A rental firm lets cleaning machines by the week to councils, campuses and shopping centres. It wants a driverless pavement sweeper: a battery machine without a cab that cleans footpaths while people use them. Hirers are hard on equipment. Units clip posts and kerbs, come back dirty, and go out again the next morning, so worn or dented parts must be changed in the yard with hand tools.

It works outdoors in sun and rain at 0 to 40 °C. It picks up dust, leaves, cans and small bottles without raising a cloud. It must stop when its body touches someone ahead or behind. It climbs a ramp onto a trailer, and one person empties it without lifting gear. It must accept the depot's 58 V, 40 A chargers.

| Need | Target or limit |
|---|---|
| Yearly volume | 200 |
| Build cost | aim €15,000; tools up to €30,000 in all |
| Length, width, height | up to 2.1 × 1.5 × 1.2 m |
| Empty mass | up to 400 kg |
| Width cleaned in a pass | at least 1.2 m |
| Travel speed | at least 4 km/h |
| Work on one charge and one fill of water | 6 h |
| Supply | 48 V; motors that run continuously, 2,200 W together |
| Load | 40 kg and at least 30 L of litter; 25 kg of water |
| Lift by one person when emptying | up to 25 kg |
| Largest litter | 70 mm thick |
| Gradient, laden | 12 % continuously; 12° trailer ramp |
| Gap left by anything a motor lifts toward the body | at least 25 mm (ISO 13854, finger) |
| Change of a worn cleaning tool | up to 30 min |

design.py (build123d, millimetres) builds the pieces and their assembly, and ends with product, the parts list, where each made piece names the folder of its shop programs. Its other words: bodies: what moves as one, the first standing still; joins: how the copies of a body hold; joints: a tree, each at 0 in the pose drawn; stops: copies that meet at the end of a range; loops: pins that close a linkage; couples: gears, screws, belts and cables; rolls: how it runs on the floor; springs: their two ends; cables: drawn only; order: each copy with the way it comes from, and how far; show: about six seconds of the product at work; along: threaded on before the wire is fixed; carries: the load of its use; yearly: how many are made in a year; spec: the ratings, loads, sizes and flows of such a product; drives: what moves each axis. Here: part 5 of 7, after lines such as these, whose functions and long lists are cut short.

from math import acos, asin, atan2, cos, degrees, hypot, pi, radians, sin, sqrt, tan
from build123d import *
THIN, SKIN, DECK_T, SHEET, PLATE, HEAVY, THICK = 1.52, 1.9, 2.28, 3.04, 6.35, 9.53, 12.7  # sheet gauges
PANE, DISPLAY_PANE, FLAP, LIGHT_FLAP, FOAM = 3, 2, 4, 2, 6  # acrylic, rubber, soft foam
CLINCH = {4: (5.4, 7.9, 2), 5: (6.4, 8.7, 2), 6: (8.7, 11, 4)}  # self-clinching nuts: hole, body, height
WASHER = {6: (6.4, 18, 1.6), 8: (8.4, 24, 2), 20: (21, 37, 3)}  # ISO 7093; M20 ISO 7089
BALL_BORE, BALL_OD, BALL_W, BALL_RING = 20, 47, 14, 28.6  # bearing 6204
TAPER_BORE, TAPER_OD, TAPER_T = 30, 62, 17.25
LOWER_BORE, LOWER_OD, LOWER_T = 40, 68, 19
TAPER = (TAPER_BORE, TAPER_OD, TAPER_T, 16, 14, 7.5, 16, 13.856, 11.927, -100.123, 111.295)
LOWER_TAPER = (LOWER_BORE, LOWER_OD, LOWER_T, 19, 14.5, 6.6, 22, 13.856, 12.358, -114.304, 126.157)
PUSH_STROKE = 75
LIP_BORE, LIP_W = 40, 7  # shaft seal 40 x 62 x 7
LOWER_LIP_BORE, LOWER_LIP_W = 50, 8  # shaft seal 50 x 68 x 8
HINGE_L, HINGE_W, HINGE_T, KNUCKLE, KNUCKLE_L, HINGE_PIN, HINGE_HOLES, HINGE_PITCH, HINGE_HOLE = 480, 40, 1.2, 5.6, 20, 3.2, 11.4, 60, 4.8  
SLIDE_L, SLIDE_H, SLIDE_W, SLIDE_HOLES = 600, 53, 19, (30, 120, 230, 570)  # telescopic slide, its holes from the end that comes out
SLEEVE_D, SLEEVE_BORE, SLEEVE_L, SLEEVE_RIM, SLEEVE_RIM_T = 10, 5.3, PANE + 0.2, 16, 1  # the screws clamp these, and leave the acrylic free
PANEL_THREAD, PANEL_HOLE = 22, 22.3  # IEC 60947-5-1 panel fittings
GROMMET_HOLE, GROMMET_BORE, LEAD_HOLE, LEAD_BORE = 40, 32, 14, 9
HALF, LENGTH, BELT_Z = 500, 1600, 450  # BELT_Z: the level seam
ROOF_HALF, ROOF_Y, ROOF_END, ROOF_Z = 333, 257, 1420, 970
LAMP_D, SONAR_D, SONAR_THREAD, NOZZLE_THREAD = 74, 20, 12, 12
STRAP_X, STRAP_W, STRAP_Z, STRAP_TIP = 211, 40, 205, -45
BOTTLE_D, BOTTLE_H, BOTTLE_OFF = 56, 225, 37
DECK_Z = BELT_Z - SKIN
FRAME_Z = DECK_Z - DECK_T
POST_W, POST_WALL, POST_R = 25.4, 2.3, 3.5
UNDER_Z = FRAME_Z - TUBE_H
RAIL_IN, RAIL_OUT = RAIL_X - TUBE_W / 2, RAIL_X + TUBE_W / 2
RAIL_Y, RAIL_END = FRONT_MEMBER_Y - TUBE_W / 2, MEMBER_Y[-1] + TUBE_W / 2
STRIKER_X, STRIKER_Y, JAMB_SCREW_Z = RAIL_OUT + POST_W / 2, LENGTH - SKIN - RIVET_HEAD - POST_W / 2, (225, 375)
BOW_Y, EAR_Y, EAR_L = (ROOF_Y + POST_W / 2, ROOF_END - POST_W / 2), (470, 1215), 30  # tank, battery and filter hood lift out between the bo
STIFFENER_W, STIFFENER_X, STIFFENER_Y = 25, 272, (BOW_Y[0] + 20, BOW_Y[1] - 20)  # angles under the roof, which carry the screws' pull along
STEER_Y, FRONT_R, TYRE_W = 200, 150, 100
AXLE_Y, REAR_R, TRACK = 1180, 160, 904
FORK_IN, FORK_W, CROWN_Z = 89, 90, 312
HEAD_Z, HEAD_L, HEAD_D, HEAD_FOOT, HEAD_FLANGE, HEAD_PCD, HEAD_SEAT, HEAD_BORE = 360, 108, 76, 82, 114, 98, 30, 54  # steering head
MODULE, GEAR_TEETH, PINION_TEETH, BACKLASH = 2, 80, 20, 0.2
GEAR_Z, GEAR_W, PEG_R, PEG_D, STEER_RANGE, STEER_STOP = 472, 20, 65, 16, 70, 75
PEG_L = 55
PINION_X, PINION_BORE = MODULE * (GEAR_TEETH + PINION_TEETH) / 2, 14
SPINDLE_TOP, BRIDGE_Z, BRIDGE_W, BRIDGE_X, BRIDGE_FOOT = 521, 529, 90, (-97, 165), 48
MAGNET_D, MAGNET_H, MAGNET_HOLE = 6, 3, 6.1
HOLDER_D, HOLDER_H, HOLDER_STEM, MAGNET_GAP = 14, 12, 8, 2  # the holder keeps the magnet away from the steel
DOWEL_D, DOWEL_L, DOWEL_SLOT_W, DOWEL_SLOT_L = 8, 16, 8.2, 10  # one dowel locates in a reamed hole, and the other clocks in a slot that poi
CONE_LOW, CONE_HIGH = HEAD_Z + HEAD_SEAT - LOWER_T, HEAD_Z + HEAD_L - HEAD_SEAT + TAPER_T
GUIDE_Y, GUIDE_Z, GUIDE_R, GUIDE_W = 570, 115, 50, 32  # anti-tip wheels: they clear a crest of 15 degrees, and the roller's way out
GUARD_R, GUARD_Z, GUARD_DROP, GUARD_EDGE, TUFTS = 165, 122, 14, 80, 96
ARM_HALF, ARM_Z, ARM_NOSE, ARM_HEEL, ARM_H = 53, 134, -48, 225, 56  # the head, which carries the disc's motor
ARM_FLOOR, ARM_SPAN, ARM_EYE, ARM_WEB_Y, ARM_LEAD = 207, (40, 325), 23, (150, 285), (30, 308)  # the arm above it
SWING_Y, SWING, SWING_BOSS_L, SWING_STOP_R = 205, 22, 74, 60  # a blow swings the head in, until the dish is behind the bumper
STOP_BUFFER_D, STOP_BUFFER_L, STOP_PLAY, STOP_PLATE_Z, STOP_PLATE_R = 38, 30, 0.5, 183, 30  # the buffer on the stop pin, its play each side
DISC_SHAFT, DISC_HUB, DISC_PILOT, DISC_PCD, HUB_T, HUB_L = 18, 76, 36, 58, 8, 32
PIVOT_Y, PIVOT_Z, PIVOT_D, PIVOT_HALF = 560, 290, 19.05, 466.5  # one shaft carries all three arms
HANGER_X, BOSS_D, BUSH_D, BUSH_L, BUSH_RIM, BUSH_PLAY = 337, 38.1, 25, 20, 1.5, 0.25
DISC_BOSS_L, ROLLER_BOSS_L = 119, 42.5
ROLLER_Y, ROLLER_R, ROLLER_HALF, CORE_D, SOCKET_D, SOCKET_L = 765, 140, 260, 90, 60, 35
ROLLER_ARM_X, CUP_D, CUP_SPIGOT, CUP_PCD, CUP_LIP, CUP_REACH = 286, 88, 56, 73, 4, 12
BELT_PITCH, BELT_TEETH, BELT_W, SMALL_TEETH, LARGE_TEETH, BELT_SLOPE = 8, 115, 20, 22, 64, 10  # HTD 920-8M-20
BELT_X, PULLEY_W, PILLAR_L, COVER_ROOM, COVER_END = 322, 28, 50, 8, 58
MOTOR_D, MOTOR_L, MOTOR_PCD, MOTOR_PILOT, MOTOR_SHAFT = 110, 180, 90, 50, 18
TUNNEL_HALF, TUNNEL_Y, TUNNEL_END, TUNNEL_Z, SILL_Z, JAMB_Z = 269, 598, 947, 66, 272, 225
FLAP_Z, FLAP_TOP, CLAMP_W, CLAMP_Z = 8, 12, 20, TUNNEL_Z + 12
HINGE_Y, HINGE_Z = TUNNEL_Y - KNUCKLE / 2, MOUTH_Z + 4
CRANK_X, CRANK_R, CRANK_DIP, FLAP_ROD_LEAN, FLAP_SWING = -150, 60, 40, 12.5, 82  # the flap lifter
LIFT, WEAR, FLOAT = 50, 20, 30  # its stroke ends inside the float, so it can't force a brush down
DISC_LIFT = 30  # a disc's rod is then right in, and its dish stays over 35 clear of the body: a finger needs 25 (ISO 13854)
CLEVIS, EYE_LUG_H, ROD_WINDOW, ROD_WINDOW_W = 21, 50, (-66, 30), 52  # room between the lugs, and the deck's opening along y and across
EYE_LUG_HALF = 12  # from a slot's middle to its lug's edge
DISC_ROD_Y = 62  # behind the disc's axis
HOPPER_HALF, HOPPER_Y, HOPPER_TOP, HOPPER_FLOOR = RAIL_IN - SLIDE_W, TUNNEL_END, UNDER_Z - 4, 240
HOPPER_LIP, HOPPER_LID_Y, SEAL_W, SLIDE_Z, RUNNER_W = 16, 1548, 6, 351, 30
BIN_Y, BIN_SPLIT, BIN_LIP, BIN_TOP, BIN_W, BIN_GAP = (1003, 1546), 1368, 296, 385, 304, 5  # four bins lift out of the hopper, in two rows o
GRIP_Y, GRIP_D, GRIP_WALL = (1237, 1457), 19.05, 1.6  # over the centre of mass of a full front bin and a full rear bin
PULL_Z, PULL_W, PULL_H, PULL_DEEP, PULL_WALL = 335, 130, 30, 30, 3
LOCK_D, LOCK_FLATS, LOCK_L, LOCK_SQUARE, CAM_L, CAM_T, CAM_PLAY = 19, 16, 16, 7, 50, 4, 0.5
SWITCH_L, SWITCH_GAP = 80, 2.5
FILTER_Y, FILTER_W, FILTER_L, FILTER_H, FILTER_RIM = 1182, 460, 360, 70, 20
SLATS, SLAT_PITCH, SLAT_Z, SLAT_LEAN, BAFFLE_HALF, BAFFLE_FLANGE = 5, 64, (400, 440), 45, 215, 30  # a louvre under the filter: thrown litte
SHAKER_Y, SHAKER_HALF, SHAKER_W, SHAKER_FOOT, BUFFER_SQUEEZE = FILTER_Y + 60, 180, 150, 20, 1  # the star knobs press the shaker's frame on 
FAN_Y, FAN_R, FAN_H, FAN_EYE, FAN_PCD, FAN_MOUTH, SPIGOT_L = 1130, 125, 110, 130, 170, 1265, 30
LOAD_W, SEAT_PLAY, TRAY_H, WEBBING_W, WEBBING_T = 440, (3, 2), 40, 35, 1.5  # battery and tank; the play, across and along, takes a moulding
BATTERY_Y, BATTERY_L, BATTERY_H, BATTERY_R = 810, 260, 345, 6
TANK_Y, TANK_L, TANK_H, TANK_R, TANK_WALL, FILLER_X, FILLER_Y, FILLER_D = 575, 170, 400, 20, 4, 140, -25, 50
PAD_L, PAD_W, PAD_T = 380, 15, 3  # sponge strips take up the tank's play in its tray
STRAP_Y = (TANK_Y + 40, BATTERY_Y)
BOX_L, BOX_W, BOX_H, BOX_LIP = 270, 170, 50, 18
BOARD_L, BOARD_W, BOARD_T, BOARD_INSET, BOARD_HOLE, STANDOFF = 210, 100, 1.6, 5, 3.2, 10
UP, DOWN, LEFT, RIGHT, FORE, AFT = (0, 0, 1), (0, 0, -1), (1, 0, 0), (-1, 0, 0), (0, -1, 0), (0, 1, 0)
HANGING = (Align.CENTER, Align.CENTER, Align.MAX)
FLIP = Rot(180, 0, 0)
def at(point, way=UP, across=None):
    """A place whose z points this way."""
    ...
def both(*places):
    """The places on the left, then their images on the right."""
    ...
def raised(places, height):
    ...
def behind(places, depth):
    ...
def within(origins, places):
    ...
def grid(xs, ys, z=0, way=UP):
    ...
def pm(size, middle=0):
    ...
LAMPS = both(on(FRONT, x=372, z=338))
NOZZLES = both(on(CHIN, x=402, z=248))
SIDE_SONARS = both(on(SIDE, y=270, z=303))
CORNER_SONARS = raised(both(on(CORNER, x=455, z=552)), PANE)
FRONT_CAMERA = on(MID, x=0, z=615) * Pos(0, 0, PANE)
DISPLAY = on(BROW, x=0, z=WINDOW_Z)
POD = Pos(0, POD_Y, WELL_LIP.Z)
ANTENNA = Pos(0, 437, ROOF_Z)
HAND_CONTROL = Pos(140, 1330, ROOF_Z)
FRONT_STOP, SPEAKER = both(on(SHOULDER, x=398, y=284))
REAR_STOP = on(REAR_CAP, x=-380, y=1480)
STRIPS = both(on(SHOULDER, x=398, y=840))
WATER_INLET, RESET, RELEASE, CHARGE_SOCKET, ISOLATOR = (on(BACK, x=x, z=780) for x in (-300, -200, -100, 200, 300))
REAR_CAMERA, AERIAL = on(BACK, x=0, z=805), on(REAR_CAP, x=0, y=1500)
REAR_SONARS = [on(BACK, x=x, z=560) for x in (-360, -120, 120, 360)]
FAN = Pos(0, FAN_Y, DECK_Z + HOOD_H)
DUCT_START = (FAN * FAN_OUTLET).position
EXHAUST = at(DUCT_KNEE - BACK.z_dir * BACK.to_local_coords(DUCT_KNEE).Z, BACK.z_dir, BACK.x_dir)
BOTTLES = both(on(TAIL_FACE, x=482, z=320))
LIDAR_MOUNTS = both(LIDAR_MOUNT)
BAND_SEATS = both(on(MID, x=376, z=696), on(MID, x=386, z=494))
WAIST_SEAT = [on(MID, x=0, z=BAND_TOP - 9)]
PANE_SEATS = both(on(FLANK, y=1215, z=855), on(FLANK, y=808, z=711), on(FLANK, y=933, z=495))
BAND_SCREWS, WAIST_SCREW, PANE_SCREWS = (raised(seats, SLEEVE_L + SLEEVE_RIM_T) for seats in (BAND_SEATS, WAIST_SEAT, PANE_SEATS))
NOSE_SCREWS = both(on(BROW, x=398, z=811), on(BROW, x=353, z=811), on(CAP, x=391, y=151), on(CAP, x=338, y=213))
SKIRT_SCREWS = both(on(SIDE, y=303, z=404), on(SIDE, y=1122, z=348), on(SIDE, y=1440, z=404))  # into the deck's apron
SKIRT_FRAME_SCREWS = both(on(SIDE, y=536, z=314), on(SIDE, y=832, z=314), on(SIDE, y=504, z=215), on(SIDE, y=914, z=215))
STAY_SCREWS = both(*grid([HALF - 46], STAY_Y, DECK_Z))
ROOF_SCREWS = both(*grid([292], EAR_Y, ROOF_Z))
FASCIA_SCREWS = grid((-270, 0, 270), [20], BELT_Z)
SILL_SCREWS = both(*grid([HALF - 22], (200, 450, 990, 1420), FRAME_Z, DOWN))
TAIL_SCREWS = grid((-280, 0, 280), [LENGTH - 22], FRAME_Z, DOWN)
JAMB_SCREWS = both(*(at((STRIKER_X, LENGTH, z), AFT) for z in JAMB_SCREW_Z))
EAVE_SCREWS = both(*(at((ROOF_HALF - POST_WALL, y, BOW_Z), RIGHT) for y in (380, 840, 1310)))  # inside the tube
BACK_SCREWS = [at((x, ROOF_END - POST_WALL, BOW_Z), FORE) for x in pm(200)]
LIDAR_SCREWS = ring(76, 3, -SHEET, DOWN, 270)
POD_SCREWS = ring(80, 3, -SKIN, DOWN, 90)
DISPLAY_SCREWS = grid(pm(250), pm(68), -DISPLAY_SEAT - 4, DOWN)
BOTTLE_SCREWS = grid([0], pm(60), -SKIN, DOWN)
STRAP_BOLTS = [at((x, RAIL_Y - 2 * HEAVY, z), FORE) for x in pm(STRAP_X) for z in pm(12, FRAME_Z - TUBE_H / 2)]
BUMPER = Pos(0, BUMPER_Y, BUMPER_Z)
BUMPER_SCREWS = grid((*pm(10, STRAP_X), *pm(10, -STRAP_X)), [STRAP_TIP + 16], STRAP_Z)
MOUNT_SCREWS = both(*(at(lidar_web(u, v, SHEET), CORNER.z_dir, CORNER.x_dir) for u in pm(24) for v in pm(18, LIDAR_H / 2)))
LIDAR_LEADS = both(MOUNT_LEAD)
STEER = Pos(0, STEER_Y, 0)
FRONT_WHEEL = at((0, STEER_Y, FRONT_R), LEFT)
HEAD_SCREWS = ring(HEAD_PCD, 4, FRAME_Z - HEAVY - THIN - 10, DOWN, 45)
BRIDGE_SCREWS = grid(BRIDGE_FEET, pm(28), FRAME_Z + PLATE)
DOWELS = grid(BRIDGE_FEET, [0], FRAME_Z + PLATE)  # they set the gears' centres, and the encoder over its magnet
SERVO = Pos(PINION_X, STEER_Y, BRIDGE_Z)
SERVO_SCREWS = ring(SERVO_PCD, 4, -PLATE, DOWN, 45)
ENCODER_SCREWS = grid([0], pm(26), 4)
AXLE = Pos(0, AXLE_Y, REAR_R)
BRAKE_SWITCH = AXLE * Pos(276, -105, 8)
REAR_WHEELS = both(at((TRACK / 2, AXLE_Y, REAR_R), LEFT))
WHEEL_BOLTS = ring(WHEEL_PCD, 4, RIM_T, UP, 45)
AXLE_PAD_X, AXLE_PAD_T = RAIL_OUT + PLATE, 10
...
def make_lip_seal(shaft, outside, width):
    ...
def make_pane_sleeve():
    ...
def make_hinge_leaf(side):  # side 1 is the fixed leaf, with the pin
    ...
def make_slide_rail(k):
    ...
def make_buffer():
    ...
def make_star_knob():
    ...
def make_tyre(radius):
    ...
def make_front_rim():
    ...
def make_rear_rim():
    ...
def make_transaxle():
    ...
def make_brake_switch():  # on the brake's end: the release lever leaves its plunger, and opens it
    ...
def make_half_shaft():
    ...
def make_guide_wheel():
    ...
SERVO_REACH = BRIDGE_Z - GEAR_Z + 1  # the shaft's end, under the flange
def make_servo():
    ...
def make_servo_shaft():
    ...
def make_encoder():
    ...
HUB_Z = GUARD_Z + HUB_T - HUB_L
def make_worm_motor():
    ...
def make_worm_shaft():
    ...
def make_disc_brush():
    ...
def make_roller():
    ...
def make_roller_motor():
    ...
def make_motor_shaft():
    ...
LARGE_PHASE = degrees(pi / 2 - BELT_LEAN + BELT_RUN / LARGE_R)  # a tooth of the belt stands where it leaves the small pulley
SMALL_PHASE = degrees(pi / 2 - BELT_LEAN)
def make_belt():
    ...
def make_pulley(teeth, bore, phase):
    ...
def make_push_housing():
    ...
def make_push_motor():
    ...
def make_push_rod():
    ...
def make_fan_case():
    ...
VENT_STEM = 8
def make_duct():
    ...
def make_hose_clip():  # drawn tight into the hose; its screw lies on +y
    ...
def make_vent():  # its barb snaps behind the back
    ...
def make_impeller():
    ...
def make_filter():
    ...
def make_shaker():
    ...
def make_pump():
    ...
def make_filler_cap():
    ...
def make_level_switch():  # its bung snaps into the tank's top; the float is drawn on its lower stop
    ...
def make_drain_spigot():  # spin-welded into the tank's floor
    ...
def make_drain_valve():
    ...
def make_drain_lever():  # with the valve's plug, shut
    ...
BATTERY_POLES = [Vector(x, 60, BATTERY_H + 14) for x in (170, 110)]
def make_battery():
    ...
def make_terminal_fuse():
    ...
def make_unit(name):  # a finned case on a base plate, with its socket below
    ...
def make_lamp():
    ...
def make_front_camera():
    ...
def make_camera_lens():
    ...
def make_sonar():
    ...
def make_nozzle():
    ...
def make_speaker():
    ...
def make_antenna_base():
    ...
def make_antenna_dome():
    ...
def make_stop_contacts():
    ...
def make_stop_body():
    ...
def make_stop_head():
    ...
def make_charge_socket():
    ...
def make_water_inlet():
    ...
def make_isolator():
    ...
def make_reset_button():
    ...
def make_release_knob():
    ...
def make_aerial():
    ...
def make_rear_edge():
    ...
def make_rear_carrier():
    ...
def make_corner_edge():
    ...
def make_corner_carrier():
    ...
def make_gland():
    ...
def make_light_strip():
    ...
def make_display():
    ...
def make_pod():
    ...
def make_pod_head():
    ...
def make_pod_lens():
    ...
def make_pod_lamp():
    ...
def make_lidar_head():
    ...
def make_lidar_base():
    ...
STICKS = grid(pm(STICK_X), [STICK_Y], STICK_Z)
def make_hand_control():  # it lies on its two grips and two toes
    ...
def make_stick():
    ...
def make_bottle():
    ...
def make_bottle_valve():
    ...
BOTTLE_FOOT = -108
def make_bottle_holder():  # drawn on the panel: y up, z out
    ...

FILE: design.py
def make_lock_barrel():
    with BuildPart() as barrel:
        turned((6.55, -LOCK_L), (LOCK_D / 2, -LOCK_L), (LOCK_D / 2, 0), (11.5, 0), (11.5, 2.5, 1), (7.6, 2.5), (7.6, 1), (6.55, 1))
        with Locations(*((0, y, 0) for y in pm(LOCK_FLATS / 2 + 2))):
            Box(LOCK_D, 4, LOCK_L, align=HANGING, mode=Mode.SUBTRACT)
    return barrel.part


def make_lock_plug():
    with BuildPart() as plug:
        turned((0, -LOCK_L - 0.2), (6.5, -LOCK_L - 0.2), (6.5, 1), (7.5, 1), (7.5, 2.5), (0, 2.5))
        Box(LOCK_SQUARE, LOCK_SQUARE, LOCK_L + CAM_T + 0.1, align=HANGING)
        with Locations((0, 0, 2.5)):
            Box(2.3, 8, 16, mode=Mode.SUBTRACT)  # keyway
        holes([at((0, 0, -LOCK_L - CAM_T - 0.1), DOWN)], 4, 9)
    return plug.part


def make_lock_cam():
    with BuildPart() as cam:
        near, root, crank = STRIKER_Y - POST_W / 2 - CAM_PLAY - LENGTH, -LOCK_L - 0.2, 18
        extrude(outline(Plane.XZ, (-9, root - CAM_T), (crank, root - CAM_T), (crank, near - CAM_T), (CAM_L, near - CAM_T), (CAM_L, near, 2), (crank + CAM_T, near), (crank + CAM_T, root), (-9, root)), amount=9, both=True)
        Box(LOCK_SQUARE + 0.1, LOCK_SQUARE + 0.1, 3 * LOCK_L, mode=Mode.SUBTRACT)
    return cam.part


def make_hatch_pull():  # sunk in the hatch, so that the switch edge keeps all its give; fingers hook up behind its front wall
    with BuildPart() as pull:
        mouth = (0, PULL_H / 2 - PULL_WALL)
        with BuildSketch(Plane.XY.offset(-SKIN)):
            RectangleRounded(PULL_W + 46, 2 * PULL_H + 10, 8)
        extrude(amount=-PULL_DEEP)
        with BuildSketch():
            with Locations(mouth):
                RectangleRounded(PULL_W + 2 * PULL_WALL, PULL_H + 2 * PULL_WALL, 8)  # a collar lines the hatch's opening
        extrude(amount=-SKIN)
        window(Plane.XY.offset(-SKIN - PULL_WALL - 1), PULL_W, 2 * (PULL_H - PULL_WALL), 5, depth=PULL_DEEP - 2 * PULL_WALL - 1)
        window(Plane.XY, PULL_W, PULL_H, 5, mouth)
        holes(raised(PULL_SCREWS, -SKIN), 5, 12)
    return pull.part


def make_handle():
    with BuildPart() as handle:
        extrude(outline(Plane.XZ, (-88, 0), (-72, 0), (-72, 32, 8), (72, 32, 8), (72, 0), (88, 0), (88, 44, 16), (-88, 44, 16)), amount=9, both=True)
        holes(grid(pm(80), [0], 0, DOWN), 6, 14)
    return handle.part


# ---------------------------------------------------------------- places of the remaining copies
HOME = Location()
UPPER_SEAT, LOWER_SEAT = STEER * Pos(0, 0, HEAD_Z + HEAD_L - HEAD_SEAT), STEER * at((0, 0, HEAD_Z + HEAD_SEAT), DOWN)
PINION_SHAFT = SERVO * Rot(0, 0, 180 / PINION_TEETH)
FRONT_BEARINGS = within([FRONT_WHEEL], [Pos(0, 0, AXLE_SHOULDER), FLIP * Pos(0, 0, AXLE_SHOULDER)])
FRONT_BOLTS = within([FRONT_WHEEL], [Pos(0, 0, FORK_IN + HEAVY), FLIP * Pos(0, 0, FORK_IN + HEAVY)])
SHAFT_ENDS = both(at((PIVOT_HALF, PIVOT_Y, PIVOT_Z), LEFT))
ROLLER_BOSSES = both(at((ROLLER_ARM_X + PLATE, PIVOT_Y, PIVOT_Z), LEFT))
BUSHES = (within(DISC_BOSSES, [turn * Pos(0, 0, DISC_BOSS_L / 2 - BUSH_L) for turn in (HOME, FLIP)]) + raised(ROLLER_BOSSES, ROLLER_BOSS_L - BUSH_L)
          + within(DISCS, [SWING_BOSS * Pos(0, 0, SWING_BOSS_L - BUSH_L), SWING_BOSS * FLIP * Pos(0, 0, -BUSH_L)]))
SWING_ENDS = within(DISCS, [Pos(0, SWING_Y, ARM_TOP), at((0, SWING_Y, ARM_TOP - SWING_PIN_L), DOWN)])
STOP_ENDS = within(DISCS, [SWING_STOP * FLIP])
SWING_SPRINGS = [at(p, q - p, (q - p).cross(Plane(DISCS[0]).z_dir)) for p, q in SPRING_ENDS]
LUG_X = (CLEVIS + PLATE) / 2
EYE_LUGS = within(DISCS, grid(pm(LUG_X), [DISC_ROD_Y], DISC_EYE_Z))
PINS = raised([at(rod.position, RIGHT if rod.position.X > 0 else LEFT, DOWN) for rod in RODS] + [at(p, LEFT if p.X > 0 else RIGHT, DOWN) for p in ROD_EYES]
              + [at(p, LEFT, FORE) for p in (FLAP_ROD.position, CRANK_EYE)], PIN_GRIP / 2)
COLLARS = within([Pos(eye.X, eye.Y, DECK_Z + FOAM / 2) for eye in ROD_EYES], [HOME, Rot(0, 180, 0)])
BALL_BEARINGS = [*FRONT_BEARINGS, CUPS[0] * Pos(0, 0, -CUP_REACH), CUPS[1], CUPS[0] * Pos(0, 0, BALL_W - CUP_REACH)]
STUBS = [ROLLER * Pos(0, 0, STUB_X), ROLLER * FLIP * Pos(0, 0, STUB_X)]
PULLEYS = [BELT, BELT * Pos(BELT_CENTRES, 0, 0)]
PULLEY_ENDS = raised(PULLEYS, PULLEY_W / 2)
DISC_ENDS = within(DISCS, [at((0, 0, HUB_Z), DOWN)])
IDLER_END = raised(CUPS[1:], BALL_W)
PINION_END = [PINION_SHAFT * at((0, 0, -SERVO_REACH - 1), DOWN)]
SIDE_FLAPS = [Pos(x, FLAP_MID, CLAMP_Z) * Rot(0, 0, 90) for x in (CHEEK_X, -CHEEK_X - SHEET - FLAP)]
SIDE_CLAMPS = [SIDE_FLAPS[0] * Pos(0, -FLAP, 0), SIDE_FLAPS[1] * Pos(0, SHEET, 0)]
REAR_FLAP = Pos(0, TUNNEL_END, CLAMP_Z) * Rot(0, 0, 180)
BINS = grid(pm((BIN_W + BIN_GAP) / 2)[::-1], [0])
BAFFLE_SLATS = [Pos(0, FILTER_Y + SLAT_PITCH * (k - (SLATS - 1) / 2), sum(SLAT_Z) / 2) * Rot(-SLAT_LEAN, 0, 0) for k in range(SLATS)]
HOSE_CLIPS = [at(DUCT_START + Vector(0, SPIGOT_L / 2, 0), FORE), EXHAUST * Pos(0, 0, -VENT_STEM - SPIGOT_L / 2)]
ROOF_MIDDLE = Pos(0, sum(BOW_Y) / 2, ROOF_Z - SKIN)
BOTTLE_SEATS = within(BOTTLES, [at((0, BOTTLE_FOOT, BOTTLE_OFF), AFT)])
TANK = Pos(0, TANK_Y, DECK_Z + SKIN)
BATTERY = Pos(0, BATTERY_Y, DECK_Z + SKIN)
RACK_UNIT_SCREWS = [UNIT_PLACES[name] * p for name in UNITS for p in UNIT_SCREWS[name]]
SONARS = SIDE_SONARS + CORNER_SONARS + REAR_SONARS
LARGE_NUTS = (behind([*LAMPS, FRONT_STOP, SPEAKER, REAR_STOP, CHARGE_SOCKET, ISOLATOR, ANTENNA, *within([BOX], BOX_LEADS)], SKIN) + behind([FRONT_CAMERA], SKIN + PANE)
              + behind([WATER_INLET, RESET, RELEASE, REAR_CAMERA, AERIAL], SKIN))
SMALL_NUTS = behind(NOZZLES + SIDE_SONARS, SKIN) + behind(CORNER_SONARS, SKIN + PANE) + [HOPPER_SWITCH, *behind([HOPPER_SWITCH], DECK_T)] + behind(REAR_SONARS, SKIN) + behind([DRAIN_VALVE], SHEET)
RIVET_NUTS = ROOF_NUTS + RACK_NUTS + JAMB_NUTS
SLEEVE_SEATS = BAND_SEATS + WAIST_SEAT + PANE_SEATS

CLINCHED = {  # each sheet's self-clinching nuts, by thread
    "Deck-1": {5: behind(SKIRT_SCREWS, SKIN + DECK_T) + behind(within([PUMP], PUMP_SCREWS), 4 + DECK_T) + behind(BAFFLE_SCREWS, THIN + DECK_T), 6: DECK_NUTS},
    **{f"{side} flank-1": {5: behind(PANE_SEATS[3 * k:3 * k + 3], SKIN) + behind(EAVE_SCREWS[3 * k:3 * k + 3], POST_WALL + SKIN), 6: behind(SILL_SCREWS[4 * k:4 * k + 4], DECK_T + SKIN)}
       for k, side in enumerate(("Left", "Right"))},
    **{f"{side} skirt frame-1": {5: behind(SKIRT_FRAME_SCREWS[4 * k:4 * k + 4], SKIN + SHEET) + behind(STAY_SCREWS[2 * k:2 * k + 2], DECK_T + SHEET)} for k, side in enumerate(("Left", "Right"))},
    "Nose-1": {5: behind(WAIST_SEAT, SKIN)},
    "Back-1": {5: behind(BACK_SCREWS, POST_WALL + SKIN), 6: behind(TAIL_SCREWS, DECK_T + 2 * SKIN)},
    "Tunnel-1": {4: behind(HINGE_SCREWS, HINGE_T + SKIN)},
    "Sill-1": {5: behind(END_FLAP_SCREWS, SHEET + FLAP + SKIN)},
    "Open cheek-1": {6: behind(COVER_SCREWS, 2 * SHEET)},
    "Power rack-1": {4: behind([p for p in RACK_UNIT_SCREWS if p.position.X > 0], 3 + SHEET)},
    "Signal rack-1": {4: behind([p for p in RACK_UNIT_SCREWS if p.position.X < 0], 3 + SHEET) + behind(within([BOX], BOX_SCREWS), SKIN + SHEET)},
    "Board box-1": {5: behind(within([BOX], LID_SCREWS), 2 * SKIN)},
}
CLINCH_NUTS = {d: [place for nuts in CLINCHED.values() for place in nuts.get(d, [])] for d in CLINCH}
SHAKER_NUTS = within([SHAKER], SHAKER_SCREWS)
M8_NUTS = behind(AXLE_SCREWS, AXLE_PAD_T + PLATE)
M8_WASHERS = SHAFT_ENDS + raised(GUIDES, GUIDE_W + 2) + SWING_ENDS + STOP_ENDS

# Fasteners: name: (standard, thread, length, places)
# What carries load goes a diameter deep or into a nut. Screws that only hold a panel, pane or flap go into 3 mm steel: M5 strips there at 6 kN, twice its preload.
SCREWS = {
    "Band screw": ("ISO7380", 5, 12, BAND_SCREWS + WAIST_SCREW),
    "Nose screw": ("ISO7380", 5, 8, NOSE_SCREWS),
    "Pane screw": ("ISO7380", 5, 10, PANE_SCREWS),
    "Skirt screw": ("ISO7380", 5, 8, SKIRT_SCREWS + SKIRT_FRAME_SCREWS),
    "Stay screw": ("ISO7380", 5, 8, STAY_SCREWS),
    "Roof screw": ("ISO7380", 5, 16, ROOF_SCREWS),
    "Fascia screw": ("ISO7380", 6, 10, FASCIA_SCREWS),
    "Sill screw": ("ISO4762", 6, 12, SILL_SCREWS + TAIL_SCREWS),
    "Jamb screw": ("ISO7380", 5, 16, JAMB_SCREWS),
    "Eave screw": ("ISO4762", 5, 8, EAVE_SCREWS + BACK_SCREWS),
    "Mount screw": ("ISO7380", 5, 12, MOUNT_SCREWS),
    "Lidar screw": ("ISO7380", 4, 10, within(LIDAR_MOUNTS, LIDAR_SCREWS)),
    "Pod screw": ("ISO7380", 4, 10, within([POD], POD_SCREWS)),
    "Display screw": ("ISO4762", 4, 8, within([DISPLAY], DISPLAY_SCREWS)),
    "Holder screw": ("ISO7380", 5, 8, within(BOTTLES, BOTTLE_SCREWS)),
    "Strap bolt": ("ISO4017", 8, 20, STRAP_BOLTS),
    "Bumper screw": ("ISO4762", 6, 20, BUMPER_SCREWS),
    "Edge screw": ("ISO7380", 5, 16, within([BUMPER], EDGE_SCREWS)),
    "Rear edge screw": ("ISO7380", 5, 8, within([REAR_EDGE], REAR_EDGE_SCREWS)),
    "Corner edge screw": ("ISO7380", 5, 12, within(CORNER_EDGES, CORNER_EDGE_SCREWS)),
    "Head screw": ("ISO4762", 8, 20, within([STEER], HEAD_SCREWS)),
    "Bridge screw": ("ISO4762", 8, 16, within([STEER], BRIDGE_SCREWS)),
    "Servo screw": ("ISO4762", 5, 16, within([SERVO], SERVO_SCREWS)),
    "Encoder screw": ("ISO4762", 4, 10, within([STEER * Pos(0, 0, BRIDGE_Z)], ENCODER_SCREWS)),
    "Pinion screw": ("ISO4762", 5, 16, raised(PINION_END, SHEET)),
    "Front axle bolt": ("ISO4017", 12, 25, FRONT_BOLTS),
    "Transaxle bolt": ("ISO4017", 8, 30, AXLE_SCREWS),
    "Wheel bolt": ("ISO4017", 10, 20, within(REAR_WHEELS, WHEEL_BOLTS)),
    "Guide bolt": ("ISO4017", 8, 45, raised(GUIDES, GUIDE_W + 2 + WASHER[8][2])),
    "Shaft screw": ("ISO4017", 8, 16, raised(SHAFT_ENDS + SWING_ENDS + STOP_ENDS, WASHER[8][2])),
    "Worm screw": ("ISO7380", 6, 12, within(DISCS, WORM_SCREWS)),
    "Lift screw": ("ISO7380", 6, 12, within(DISCS, LIFT_SCREWS)),
    "Hub screw": ("ISO4762", 6, 16, raised(DISC_ENDS, SHEET)),
    "Brush screw": ("ISO4762", 6, 25, within(DISCS, BRUSH_BOLTS)),
    "Motor screw": ("ISO4762", 8, 20, within([MOTOR], MOTOR_SCREWS)),
    "Cup screw": ("ISO4762", 6, 12, within(CUPS, CUP_SCREWS)),
    "Pulley screw": ("ISO7380", 6, 16, raised(PULLEY_ENDS, SHEET)),
    "Belt cover screw": ("ISO7380", 6, 10, within([BELT_COVER], BELT_COVER_SCREWS)),
    "Stub screw": ("ISO4762", 6, 16, raised(IDLER_END, SHEET)),
    "Idler screw": ("ISO4762", 8, 16, IDLER_SCREWS),
    "Cover screw": ("ISO7380", 6, 10, COVER_SCREWS),
    "End flap screw": ("ISO7380", 5, 12, END_FLAP_SCREWS),
    "Hinge screw": ("ISO7380", 4, 8, HINGE_SCREWS),
    "Bar screw": ("ISO7380", 4, 8, BAR_SCREWS),
    "Runner screw": ("ISO7380", 5, 8, RUNNER_SCREWS),
    "Slide screw": ("ISO7380", 5, 8, SLIDE_SCREWS),
    "Side flap screw": ("ISO7380", 5, 12, SIDE_FLAP_SCREWS),
    "Handle screw": ("ISO4762", 6, 12, HANDLE_SCREWS),
    "Pull screw": ("ISO7380", 5, 10, within([PULL], PULL_SCREWS)),
    "Cam screw": ("ISO7380", 4, 8, behind(LOCKS, LOCK_L + CAM_T + 0.2)),
    "Buffer screw": ("ISO7380", 6, 8, behind(BUFFERS, SKIN) + raised(BUFFERS, HOOD_TOP - SHAKER_TOP)),
    "Baffle screw": ("ISO7380", 5, 8, BAFFLE_SCREWS),
    "Fan screw": ("ISO7380", 5, 8, within([FAN], FAN_SCREWS)),
    "Hold-down screw": ("ISO4762", 6, 10, HOLD_SCREWS),
    "Pump screw": ("ISO4762", 5, 10, within([PUMP], PUMP_SCREWS)),
    "Rack screw": ("ISO7380", 5, 16, within(RACKS, RACK_SCREWS)),
    "Unit screw": ("ISO4762", 4, 8, RACK_UNIT_SCREWS),
    "Box screw": ("ISO4762", 4, 8, within([BOX], BOX_SCREWS)),
    "Board screw": ("ISO4762", 3, 6, within([BOX], raised(BOARD_POSTS, STANDOFF + BOARD_T))),
    "Lid screw": ("ISO7380", 5, 8, within([BOX], LID_SCREWS)),
}


def copies(piece, places):
    return [place * piece for place in places]


def screws(name):
    standard, d, length, places = SCREWS[name]
    return copies({"ISO4762": make_cap_screw, "ISO7380": make_button_screw, "ISO4017": make_bolt}[standard](d, length), places)


if __name__ == "__main__":
    assembly = Compound(children=[
        # chassis and upper frame
        *copies(make_rail(), RAILS),  # Rail
        FRONT_MEMBER * make_front_member(),  # Front member-1
        *copies(make_strap_pad(), STRAP_PADS),  # Strap pad
        *copies(make_cross_member(), MEMBERS),  # Cross member
        STEER * make_head_plate(),  # Head plate-1
        HOME * make_deck(),  # Deck-1
        *copies(make_runner(), [Pos(0, (HOPPER_Y + RAIL_END) / 2, 0) * Rot(0, 0, turn) for turn in (0, 180)]),  # Runner
        *copies(make_axle_hanger(), grid((AXLE_PAD_X - PLATE / 2, PLATE / 2 - AXLE_PAD_X), [AXLE_Y], REAR_R)),  # Axle hanger
        *copies(make_pivot_hanger(), grid((HANGER_X + PLATE / 2, -HANGER_X - PLATE / 2), [PIVOT_Y], PIVOT_Z)),  # Pivot hanger
        *copies(make_leg(), LEGS),  # Leg
        *copies(make_leg_foot(), LEG_FEET),  # Leg foot
        *copies(make_outrigger(), OUTRIGGERS),  # Outrigger
        *copies(make_striker_post(), STRIKERS),  # Striker post
        *copies(make_corner_bar(), CORNER_EDGES),  # Corner bar
        Pos(0, BATTERY_Y, DECK_Z) * make_battery_tray(),  # Battery tray-1
        Pos(0, TANK_Y, DECK_Z) * make_tank_tray(),  # Tank tray-1
        *copies(make_post(), POSTS),  # Post
        *copies(make_post_foot(), raised(POSTS, -POST_L / 2)),  # Post foot
        *copies(make_roof_rail(), ROOF_RAILS),  # Roof rail
        BOWS[0] * make_bow(),  # Bow-1
        BOWS[1] * make_rear_bow(),  # Rear bow-1
        *copies(make_roof_ear(), EARS),  # Roof ear
        HOME * make_left_rib(),  # Left rib-1
        HOME * make_right_rib(),  # Right rib-1
        DISPLAY * Pos(0, 0, -SKIN - SHEET) * make_display_frame(),  # Display frame-1
        # body
        HOME * make_fascia(),  # Fascia-1
        *copies(make_skirt(), [HOME, Pos(SKIN - 2 * HALF, 0, 0)]),  # Skirt
        HOME * make_left_skirt_frame(),  # Left skirt frame-1
        HOME * make_right_skirt_frame(),  # Right skirt frame-1
        HOME * make_tail(),  # Tail-1
        HOME * make_nose(),  # Nose-1
        HOME * make_camera_well(),  # Camera well-1
        HOME * make_well_floor(),  # Well floor-1
        HOME * make_left_flank(),  # Left flank-1
        HOME * make_right_flank(),  # Right flank-1
        HOME * make_back(),  # Back-1
        HOME * make_roof(),  # Roof-1
        *copies(make_long_stiffener(), [ROOF_MIDDLE * Rot(0, 0, turn) * Pos(STIFFENER_X, 0, 0) for turn in (0, 180)]),  # Long stiffener
        *copies(make_short_stiffener(), [ROOF_MIDDLE * Rot(0, 0, turn) * Pos((STIFFENER_Y[1] - STIFFENER_Y[0]) / 2, 0, 0) for turn in (-90, 90)]),  # Short stiffener
        ROOF_MIDDLE * make_roof_gasket(),  # Roof gasket-1
        HOME * make_band(),  # Band-1
        HOME * make_left_corner_pane(),  # Left corner pane-1
        HOME * make_right_corner_pane(),  # Right corner pane-1
        HOME * make_left_flank_pane(),  # Left flank pane-1
        HOME * make_right_flank_pane(),  # Right flank pane-1
        DISPLAY * Pos(0, 0, -SKIN) * make_display_pane(),  # Display pane-1
        *copies(make_lidar_bracket(), LIDAR_MOUNTS),  # Lidar bracket
        *copies(make_lidar_cap(), LIDAR_MOUNTS),  # Lidar cap
        *copies(make_bumper_strap(), grid(pm(STRAP_X), [0])),  # Bumper strap
        *copies(make_strap_gusset(), grid(pm(STRAP_X), [0])),  # Strap gusset
        HOME * make_left_bumper_tab(),  # Left bumper tab-1
        HOME * make_right_bumper_tab(),  # Right bumper tab-1
        BUMPER * make_bumper_bar(),  # Bumper bar-1
        BUMPER * make_switch_edge(),  # Switch edge-1
        BUMPER * make_edge_carrier(),  # Edge carrier-1
        REAR_EDGE * make_rear_edge(),  # Rear switch edge-1
        REAR_EDGE * make_rear_carrier(),  # Rear edge carrier-1
        *copies(make_corner_edge(), CORNER_EDGES),  # Corner switch edge
        *copies(make_corner_carrier(), CORNER_EDGES),  # Corner edge carrier
        # sensors and fittings
        DISPLAY * make_display(),  # Display-1
        *copies(make_lamp(), LAMPS),  # Lamp
        *copies(make_nozzle(), NOZZLES),  # Nozzle
        *copies(make_sonar(), SONARS),  # Sonar
        FRONT_CAMERA * make_front_camera(),  # Front camera-1
        FRONT_CAMERA * make_camera_lens(),  # Front camera lens-1
        REAR_CAMERA * make_front_camera(),  # Rear camera-1
        REAR_CAMERA * make_camera_lens(),  # Rear camera lens-1
        POD * make_pod(),  # Roof camera-1
        POD * make_pod_head(),  # Roof camera head-1
        POD * make_pod_lens(),  # Roof camera lens-1
        POD * make_pod_lamp(),  # Roof camera lamp-1
        *copies(make_lidar_base(), LIDAR_MOUNTS),  # Lidar base
        *copies(make_lidar_head(), LIDAR_MOUNTS),  # Lidar head
        ANTENNA * make_antenna_base(),  # Antenna base-1
        ANTENNA * make_antenna_dome(),  # Antenna dome-1
        AERIAL * make_aerial(),  # Radio aerial-1
        *copies(make_stop_body(), [FRONT_STOP, REAR_STOP]),  # Stop button
        *copies(make_stop_head(), [FRONT_STOP, REAR_STOP]),  # Stop button head
        *copies(make_stop_contacts(), [FRONT_STOP, REAR_STOP]),  # Stop button contacts
        SPEAKER * make_speaker(),  # Speaker-1
        *copies(make_light_strip(), STRIPS),  # Light strip
        CHARGE_SOCKET * make_charge_socket(),  # Charge socket-1
        ISOLATOR * make_isolator(),  # Isolator-1
        RESET * make_reset_button(),  # Reset button-1
        RELEASE * make_release_knob(),  # Release knob-1
        WATER_INLET * make_water_inlet(),  # Water inlet-1
        HAND_CONTROL * make_hand_control(),  # Hand control-1
        *copies(make_stick(), within([HAND_CONTROL], STICKS)),  # Control stick
        *copies(make_bottle_holder(), BOTTLES),  # Extinguisher holder
        *copies(make_bottle(), BOTTLE_SEATS),  # Extinguisher
        *copies(make_bottle_valve(), BOTTLE_SEATS),  # Extinguisher valve
        # steering
        STEER * Pos(0, 0, HEAD_Z) * make_steering_head(),  # Steering head-1
        STEER * Pos(0, 0, FRAME_Z - HEAVY) * make_slot_cover(),  # Slot cover-1
        UPPER_SEAT * make_taper_outer_ring(*TAPER),  # Taper cup-1
        UPPER_SEAT * make_taper_inner_ring(*TAPER),  # Taper cone-1
        STEER * at((0, 0, HEAD_Z + HEAD_L), DOWN) * make_lip_seal(LIP_BORE, TAPER_OD, LIP_W),  # Lip seal-1
        LOWER_SEAT * make_taper_outer_ring(*LOWER_TAPER),  # Lower cup-1
        LOWER_SEAT * make_taper_inner_ring(*LOWER_TAPER),  # Lower cone-1
        STEER * Pos(0, 0, HEAD_Z) * make_lip_seal(LOWER_LIP_BORE, LOWER_OD, LOWER_LIP_W),  # Lower seal-1
        STEER * Pos(0, 0, CROWN_Z) * make_spindle(),  # Spindle-1
        STEER * Pos(0, 0, UPPER_SHOULDER) * make_preload_spacer(),  # Preload spacer-1
        STEER * Pos(0, 0, CROWN_Z) * make_crown(),  # Crown-1
        *copies(make_fork_plate(), grid(pm(FORK_IN + HEAVY / 2), [STEER_Y], FRONT_R)),  # Fork plate
        STEER * Pos(0, 0, CROWN_Z) * key_place(TAPER_BORE, GEAR_KEY_Z) * make_key(TAPER_BORE, GEAR_KEY_L),  # Gear key-1
        STEER * Pos(0, 0, CONE_HIGH) * make_steering_gear(),  # Steering gear-1
        STEER * Pos(0, PEG_R, GEAR_Z + GEAR_W - PEG_L) * make_sleeve(0, PEG_D + 0.04, PEG_L),  # Stop peg-1
        STEER * Pos(0, 0, GEAR_Z + GEAR_W) * make_sleeve(*WASHER[20]),  # Spindle washer-1
        STEER * Pos(0, 0, GEAR_Z + GEAR_W + WASHER[20][2]) * make_lock_nut(20),  # Spindle nut-1
        STEER * Pos(0, 0, SPINDLE_TOP - HOLDER_STEM + 1) * make_magnet_holder(),  # Magnet holder-1
        STEER * Pos(0, 0, SPINDLE_TOP + HOLDER_H - MAGNET_H) * make_sleeve(0, MAGNET_D, MAGNET_H),  # Encoder magnet-1
        *copies(make_sleeve(0, DOWEL_D, DOWEL_L), within([STEER], raised(DOWELS, -DOWEL_L))),  # Bridge dowel
        STEER * make_servo_bridge(),  # Servo bridge-1
        STEER * Pos(0, 0, BRIDGE_Z) * make_encoder(),  # Steering encoder-1
        SERVO * make_servo(),  # Steering servo-1
        PINION_SHAFT * make_servo_shaft(),  # Servo shaft-1
        PINION_SHAFT * key_place(PINION_BORE, 17 - SERVO_REACH) * make_key(PINION_BORE, 25),  # Pinion key-1
        PINION_SHAFT * Pos(0, 0, -SERVO_REACH - 1) * make_pinion(),  # Pinion-1
        *copies(make_pinion_washer(), PINION_END),  # Pinion washer
        FRONT_WHEEL * Pos(0, 0, 0.5 - FORK_IN) * make_front_axle(),  # Front axle-1
        *copies(make_axle_spacer(), raised(FRONT_BEARINGS, BALL_W)),  # Axle spacer
        *copies(make_bearing_ring(BALL_BORE, BALL_RING), BALL_BEARINGS),  # Bearing inner ring
        *copies(make_bearing_ring(BALL_RING + 0.1, BALL_OD), BALL_BEARINGS),  # Bearing outer ring
        FRONT_WHEEL * make_front_rim(),  # Front rim-1
        FRONT_WHEEL * make_tyre(FRONT_R),  # Front tyre-1
        # rear axle and anti-tip wheels
        AXLE * make_transaxle(),  # Transaxle-1
        BRAKE_SWITCH * make_brake_switch(),  # Brake switch-1
        *copies(make_half_shaft(), REAR_WHEELS),  # Half shaft
        *copies(make_rear_rim(), REAR_WHEELS),  # Rear rim
        *copies(make_tyre(REAR_R), REAR_WHEELS),  # Rear tyre
        *copies(make_guide_wheel(), GUIDES),  # Anti-tip wheel
        *copies(make_sleeve(8.2, 12, GUIDE_W + 2), GUIDES),  # Anti-tip sleeve
        # disc brushes
        at((0, PIVOT_Y, PIVOT_Z), LEFT) * make_pivot_shaft(),  # Pivot shaft-1
        *copies(make_pivot_bush(), BUSHES),  # Pivot bush
        *copies(make_disc_boss(), raised(DISC_BOSSES, -DISC_BOSS_L / 2)),  # Disc boss
        *copies(make_disc_arm(), DISCS),  # Disc arm
        *copies(make_arm_web(), DISCS),  # Arm web
        *copies(make_spring_lug(), [disc * Pos(side * (ARM_HALF + SHEET / 2), 0, 0) for disc, side in zip(DISCS, (1, -1))]),  # Spring lug

        *copies(make_swing_pin(), within(DISCS, [Pos(0, SWING_Y, ARM_TOP - SWING_PIN_L / 2)])),  # Swing pin
        *copies(make_swing_stop(), within(DISCS, [SWING_STOP * Pos(0, 0, SWING_STOP_L / 2)])),  # Swing stop
        *copies(make_sleeve(PIVOT_D, STOP_BUFFER_D, STOP_BUFFER_L), within(DISCS, [SWING_STOP])),  # Stop buffer
        *copies(make_swing_spring(), SWING_SPRINGS),  # Swing spring
        *copies(make_disc_head(), DISCS),  # Disc head
        *copies(make_head_boss(), within(DISCS, [SWING_BOSS])),  # Head boss
        *copies(make_stop_plate(), [disc * Pos(0, SWING_Y, STOP_PLATE_Z + HEAVY / 2) * Rot(0, turn, 0) for disc, turn in zip(DISCS, (0, 180))]),  # Stop plate
        *copies(make_worm_motor(), DISCS),  # Disc motor
        *copies(make_worm_shaft(), DISCS),  # Disc shaft
        *copies(make_key(DISC_SHAFT, KEY_L), within(DISCS, [key_place(DISC_SHAFT, HUB_Z + HUB_L / 2)])),  # Disc key
        *copies(make_brush_hub(), raised(DISCS, HUB_Z)),  # Brush hub
        *copies(make_guard_dish(), raised(DISCS, GUARD_Z)),  # Guard dish
        *copies(make_disc_brush(), DISCS),  # Disc brush
        *copies(make_lift_plate(), raised(DISCS, LIFT_Z + SHEET / 2)),  # Lift plate
        *copies(make_eye_lug(), EYE_LUGS),  # Eye lug
        *copies(make_push_housing(), RODS[:2]),  # Push rod case
        *copies(make_push_motor(), RODS[:2]),  # Push rod motor
        *copies(make_push_rod(), raised(RODS[:2], DISC_LIFT)),  # Push rod
        *copies(make_rod_lug(), [Pos(rod.position + Vector(x, 0, 0)) for rod in RODS for x in pm(LUG_X)]),  # Rod lug
        *copies(make_rod_collar(), COLLARS),  # Rod collar
        *copies(make_clevis_pin(), PINS),  # Clevis pin
        *copies(make_e_clip(), raised(PINS, -PIN_GRIP - 0.72)),  # Pin clip
        # roller
        at(((HEAVY - PLATE) / 2, PIVOT_Y, PIVOT_Z), LEFT) * make_torque_tube(),  # Torque tube-1
        HOME * make_drive_arm(),  # Drive arm-1
        HOME * make_stub_arm(),  # Stub arm-1
        HOME * make_idler_arm(),  # Idler arm-1
        *copies(make_sleeve(0, DOWEL_D, DOWEL_L), raised(IDLER_DOWELS, -PLATE - HEAVY)),  # Idler dowel
        *copies(make_roller_boss(), ROLLER_BOSSES),  # Roller boss
        Pos(ROLLER_EYE + Vector(-CLEVIS / 2, EYE_LUG_HALF, -EYE_LUG_H)) * make_clevis_web(),  # Clevis web-1
        Pos(ROLLER_EYE + Vector(LUG_X, 0, 0)) * make_roller_lug(),  # Roller lug-1
        RODS[2] * make_push_housing(),  # Roller rod case-1
        RODS[2] * make_push_motor(),  # Roller rod motor-1
        RODS[2] * Pos(0, 0, LIFT) * make_push_rod(),  # Roller rod-1
        BALL_BEARINGS[2] * make_drive_cup(),  # Drive cup-1
        CUPS[1] * make_idler_cup(),  # Idler cup-1
        STUBS[0] * make_drive_stub(),  # Drive stub-1
        STUBS[1] * make_idler_stub(),  # Idler stub-1
        *copies(make_sleeve(0, DOG_D, DOG_L), within(STUBS, [at((0, -DOG_L / 2, DOG_Z), AFT)])),  # Drive pin
        ROLLER * make_roller(),  # Roller brush-1
        *copies(make_roller_shield(), raised(STUBS, SOCKET_L)),  # Roller shield
        BALL_BEARINGS[4] * Pos(0, 0, BALL_W) * make_pulley_spacer(),  # Pulley spacer-1
        MOTOR * make_roller_motor(),  # Roller motor-1
        MOTOR * make_motor_shaft(),  # Roller motor shaft-1
        *copies(make_key(BALL_BORE, KEY_L), [PULLEYS[0] * key_place(MOTOR_SHAFT, -1), PULLEYS[1] * key_place(BALL_BORE, -1)]),  # Pulley key
        PULLEYS[0] * make_pulley(SMALL_TEETH, MOTOR_SHAFT, SMALL_PHASE),  # Small pulley-1
        PULLEYS[1] * make_pulley(LARGE_TEETH, BALL_BORE, LARGE_PHASE),  # Large pulley-1
        BELT * make_belt(),  # Belt-1
        *copies(make_pillar(PILLAR_L), PILLARS),  # Pillar
        BELT_COVER * make_belt_cover(),  # Belt cover-1
        BELT_COVER * Pos(0, 0, -THIN - PILLAR_L) * make_belt_back(),  # Belt back-1
        HOME * make_tunnel(),  # Tunnel-1
        HOME * make_sill(),  # Sill-1
        HOME * make_drive_cheek(),  # Drive cheek-1
        HOME * make_open_cheek(),  # Open cheek-1
        HOME * make_tunnel_cover(),  # Tunnel cover-1
        HINGE * make_hinge_leaf(1),  # Hinge leaf-1
        HINGE * make_hinge_leaf(-1),  # Flap leaf-1
        HINGE * Pos(0, 0, HINGE_T - KNUCKLE / 2) * make_front_flap(),  # Front flap-1
        HINGE * Pos(0, 0, -BAR_FACE - SHEET) * make_flap_bar(),  # Flap bar-1
        *copies(make_flap_crank(), grid(pm(LUG_X, CRANK_X), [HINGE_Y], HINGE_Z)),  # Flap crank
        *copies(make_flap_rod_lug(), [Pos(FLAP_ROD.position + Vector(x, 0, 0)) for x in pm(LUG_X)]),  # Flap rod lug
        FLAP_ROD * make_push_housing(),  # Flap rod case-1
        FLAP_ROD * make_push_motor(),  # Flap rod motor-1
        FLAP_ROD * Pos(0, 0, PUSH_STROKE) * make_push_rod(),  # Flap rod-1
        REAR_FLAP * make_rear_flap(),  # Rear flap-1
        REAR_FLAP * Pos(0, -FLAP, 0) * make_end_clamp(),  # End clamp-1
        *copies(make_side_flap(), SIDE_FLAPS),  # Side flap
        *copies(make_side_clamp(), SIDE_CLAMPS),  # Side clamp
        # hopper, filter, water
        HOME * make_hopper_floor(),  # Hopper floor-1
        HOME * make_left_hopper_side(),  # Left hopper side-1
        HOME * make_right_hopper_side(),  # Right hopper side-1
        HOME * make_hatch(),  # Hatch-1
        HOME * make_hopper_lid(),  # Hopper lid-1
        at(THROAT[0], Vector(LEFT).cross(THROAT[1] - THROAT[0])) * make_throat(),  # Throat-1
        HOME * make_bin_guide(),  # Bin guide-1
        *copies(make_row_guide(), grid(pm((SKIN + ROW_GUIDE_L) / 2)[::-1], [BIN_SPLIT], ROW_GUIDE_Z)),  # Row guide
        *copies(make_front_bin_floor(), BINS),  # Front bin floor
        *copies(make_rear_bin_floor(), BINS),  # Rear bin floor
        *copies(make_front_bin_side(), within(BINS, grid(pm((BIN_W - THIN) / 2), [0]))),  # Front bin side
        *copies(make_rear_bin_side(), within(BINS, grid(pm((BIN_W - THIN) / 2), [0]))),  # Rear bin side
        *copies(make_bin_grip(), within(BINS, grid([0], GRIP_Y, BIN_TOP - GRIP_D, LEFT))),  # Bin grip
        *copies(make_slide_rail(0), SLIDES),  # Outer slide rail
        *copies(make_slide_rail(1), SLIDES),  # Middle slide rail
        *copies(make_slide_rail(2), SLIDES),  # Inner slide rail
        *copies(make_hopper_seal(), both(at((RAIL_IN, (HOPPER_Y + RAIL_END) / 2, SLIDE_Z + SLIDE_H / 2 + SEAL_W), RIGHT))),  # Hopper seal
        at((0, HOPPER_LID_Y + SEAL_W, UNDER_Z), DOWN) * make_cross_seal(),  # Cross seal-1
        HOPPER_SWITCH * Pos(0, 0, HOPPER_TOP + SWITCH_GAP - DECK_Z) * make_sleeve(0, SONAR_THREAD, SWITCH_L),  # Hopper switch-1
        *copies(make_handle(), HANDLES),  # Handle
        PULL * make_hatch_pull(),  # Hatch pull-1
        *copies(make_lock_barrel(), LOCKS),  # Lock barrel
        *copies(make_lock_plug(), LOCKS),  # Lock plug
        *copies(make_lock_cam(), LOCKS),  # Lock cam
        *copies(make_panel_nut(LOCK_D), behind(LOCKS, SKIN)),  # Lock nut
        Pos(0, FILTER_Y, DECK_Z) * make_filter(),  # Filter-1
        *copies(make_baffle_side(), [Pos(0, FILTER_Y, 0) * Rot(0, 0, turn) for turn in (0, 180)]),  # Baffle side
        *copies(make_baffle_slat(), BAFFLE_SLATS),  # Baffle slat
        HOME * make_shaker_frame(),  # Shaker frame-1
        *copies(make_buffer(), raised(BUFFERS, -BUFFER_SQUEEZE / 2)),  # Buffer
        SHAKER * make_shaker(),  # Shaker-1
        *copies(make_pillar(FILTER_H), raised(KNOBS, -FILTER_H - SKIN)),  # Filter pillar
        *copies(make_star_knob(), KNOBS),  # Star knob
        HOME * make_hood(),  # Hood-1
        *copies(make_hood_end(), grid([0], pm((FILTER_L - FILTER_RIM) / 2, FILTER_Y), DECK_Z + FILTER_H)),  # Hood end
        FAN * make_fan_case(),  # Fan case-1
        FAN * make_impeller(),  # Impeller-1
        HOME * make_duct(),  # Exhaust hose-1
        *copies(make_hose_clip(), HOSE_CLIPS),  # Hose clip
        EXHAUST * make_vent(),  # Exhaust vent-1
        TANK * make_tank(),  # Tank-1
        *copies(make_tank_pad(), [TANK * at((0, side * (TANK_L / 2 + SEAT_PLAY[1]), TANK_R + PAD_W / 2 + 2), (0, -side, 0)) for side in (-1, 1)]),  # Tank pad
        TANK * TANK_FILLER * make_filler_cap(),  # Filler cap-1
        TANK * TANK_OUTLET * make_nipple(TANK_H - 12),  # Dip tube-1
        *copies(make_nipple(20), within([TANK], [TANK_INLET, TANK_OVERFLOW])),  # Tank nipple
        TANK * TANK_LEVEL * make_level_switch(),  # Level switch-1
        TANK * TANK_DRAIN * make_drain_spigot(),  # Drain spigot-1
        DRAIN_VALVE * make_drain_tab(),  # Drain tab-1
        DRAIN_VALVE * make_drain_valve(),  # Drain valve-1
        DRAIN_LEVER * make_drain_lever(),  # Drain lever-1
        Pos(0, STRAP_Y[0], DECK_Z) * make_tank_strap(),  # Tank strap-1
        PUMP * make_pump(),  # Pump-1
        # electrics
        BATTERY * make_battery(),  # Battery-1
        BATTERY * Pos(BATTERY_POLES[0]) * make_terminal_fuse(),  # Terminal fuse-1
        Pos(0, STRAP_Y[1], DECK_Z) * make_battery_strap(),  # Battery strap-1
        RACKS[0] * make_power_rack(),  # Power rack-1
        RACKS[1] * make_signal_rack(),  # Signal rack-1
        UNIT_PLACES["Steering drive"] * make_unit("Steering drive"),  # Steering drive-1
        UNIT_PLACES["Brush driver"] * make_unit("Brush driver"),  # Brush driver-1
        UNIT_PLACES["Converter 24 V"] * make_unit("Converter 24 V"),  # Converter 24 V-1
        UNIT_PLACES["Converter 12 V"] * make_unit("Converter 12 V"),  # Converter 12 V-1
        UNIT_PLACES["Fan driver"] * make_unit("Fan driver"),  # Fan driver-1
        UNIT_PLACES["Roller controller"] * make_unit("Roller controller"),  # Roller controller-1
        UNIT_PLACES["Fuse box"] * make_unit("Fuse box"),  # Fuse box-1
        UNIT_PLACES["Traction controller"] * make_unit("Traction controller"),  # Traction controller-1
        UNIT_PLACES["Contactor"] * make_unit("Contactor"),  # Contactor-1
        UNIT_PLACES["Second contactor"] * make_unit("Second contactor"),  # Second contactor-1
        UNIT_PLACES["Computer"] * make_unit("Computer"),  # Computer-1
        UNIT_PLACES["Router"] * make_unit("Router"),  # Router-1
        UNIT_PLACES["Satellite receiver"] * make_unit("Satellite receiver"),  # Satellite receiver-1
        UNIT_PLACES["Safety relay"] * make_unit("Safety relay"),  # Safety relay-1
        BOX * make_board_box(),  # Board box-1
        BOX * Pos(0, 0, BOX_H) * make_box_lid(),  # Box lid-1
        BOX * Pos(0, BOARD_Y, STANDOFF) * make_board(),  # Board-1
        *copies(make_sleeve(3, 4.2, STANDOFF), within([BOX], BOARD_POSTS)),  # Standoff
        *copies(make_gland(), within([BOX], BOX_LEADS)),  # Gland
        *copies(make_grommet(GROMMET_HOLE, GROMMET_BORE, DECK_T), [Pos(*p, DECK_Z) for p in DECK_LEADS.values()]),  # Grommet
        *copies(make_grommet(LEAD_HOLE, LEAD_BORE, 2 * SHEET + PANE + SKIN), LIDAR_LEADS),  # Lidar grommet
        *copies(make_grommet(LEAD_HOLE, 5.2, SKIN), [HOOD_LEAD, SHAKER_LEAD, POD]),  # Hood grommet
        *copies(make_grommet(LEAD_HOLE, LEAD_BORE, DECK_T), within(DISCS, [Pos(*ARM_LEAD, ARM_FLOOR + DECK_T)])),  # Arm grommet
        # fasteners
        *copies(make_panel_nut(PANEL_THREAD), LARGE_NUTS),  # Large panel nut
        *copies(make_panel_nut(SONAR_THREAD), SMALL_NUTS),  # Small panel nut
        *copies(make_rivet_nut(), RIVET_NUTS),  # Rivet nut
        *copies(make_clinch_nut(4), CLINCH_NUTS[4]),  # Clinch nut M4
        *copies(make_clinch_nut(5), CLINCH_NUTS[5]),  # Clinch nut M5
        *copies(make_clinch_nut(6), CLINCH_NUTS[6]),  # Clinch nut M6
        *copies(make_sleeve(0, 5, 16), raised(SHAKER_NUTS, -6 - SKIN)),  # Shaker stud
        *copies(make_lock_nut(5), SHAKER_NUTS),  # Nut M5
        *copies(make_lock_nut(8), M8_NUTS),  # Nut M8
        *copies(make_sleeve(*WASHER[6]), raised(within(DISCS, BRUSH_BOLTS), -WASHER[6][2])),  # Washer M6
        *copies(make_hub_washer(), DISC_ENDS + PULLEY_ENDS + IDLER_END),  # Hub washer
        *copies(make_sleeve(*WASHER[8]), M8_WASHERS),  # Washer M8
        *copies(make_pane_sleeve(), SLEEVE_SEATS),  # Pane sleeve
        *copies(make_sleeve(SLEEVE_BORE, SLEEVE_D, PANE), raised(MOUNT_SCREWS, -SHEET - PANE)),  # Mount sleeve
        *screws("Band screw"),  # Band screw
        *screws("Nose screw"),  # Nose screw
        *screws("Pane screw"),  # Pane screw
        *screws("Skirt screw"),  # Skirt screw
        *screws("Stay screw"),  # Stay screw
        *screws("Roof screw"),  # Roof screw
        *screws("Fascia screw"),  # Fascia screw
        *screws("Sill screw"),  # Sill screw
        *screws("Jamb screw"),  # Jamb screw
        *screws("Eave screw"),  # Eave screw
        *screws("Mount screw"),  # Mount screw
        *screws("Lidar screw"),  # Lidar screw
        *screws("Pod screw"),  # Pod screw
        *screws("Display screw"),  # Display screw
        *screws("Holder screw"),  # Holder screw
        *screws("Strap bolt"),  # Strap bolt
        *screws("Bumper screw"),  # Bumper screw
        *screws("Edge screw"),  # Edge screw
        *screws("Rear edge screw"),  # Rear edge screw
        *screws("Corner edge screw"),  # Corner edge screw
        *screws("Head screw"),  # Head screw
        *screws("Bridge screw"),  # Bridge screw
        *screws("Servo screw"),  # Servo screw
        *screws("Encoder screw"),  # Encoder screw
        *screws("Pinion screw"),  # Pinion screw
        *screws("Front axle bolt"),  # Front axle bolt
        *screws("Transaxle bolt"),  # Transaxle bolt
        *screws("Wheel bolt"),  # Wheel bolt
        *screws("Guide bolt"),  # Guide bolt
        *screws("Shaft screw"),  # Shaft screw
        *screws("Worm screw"),  # Worm screw
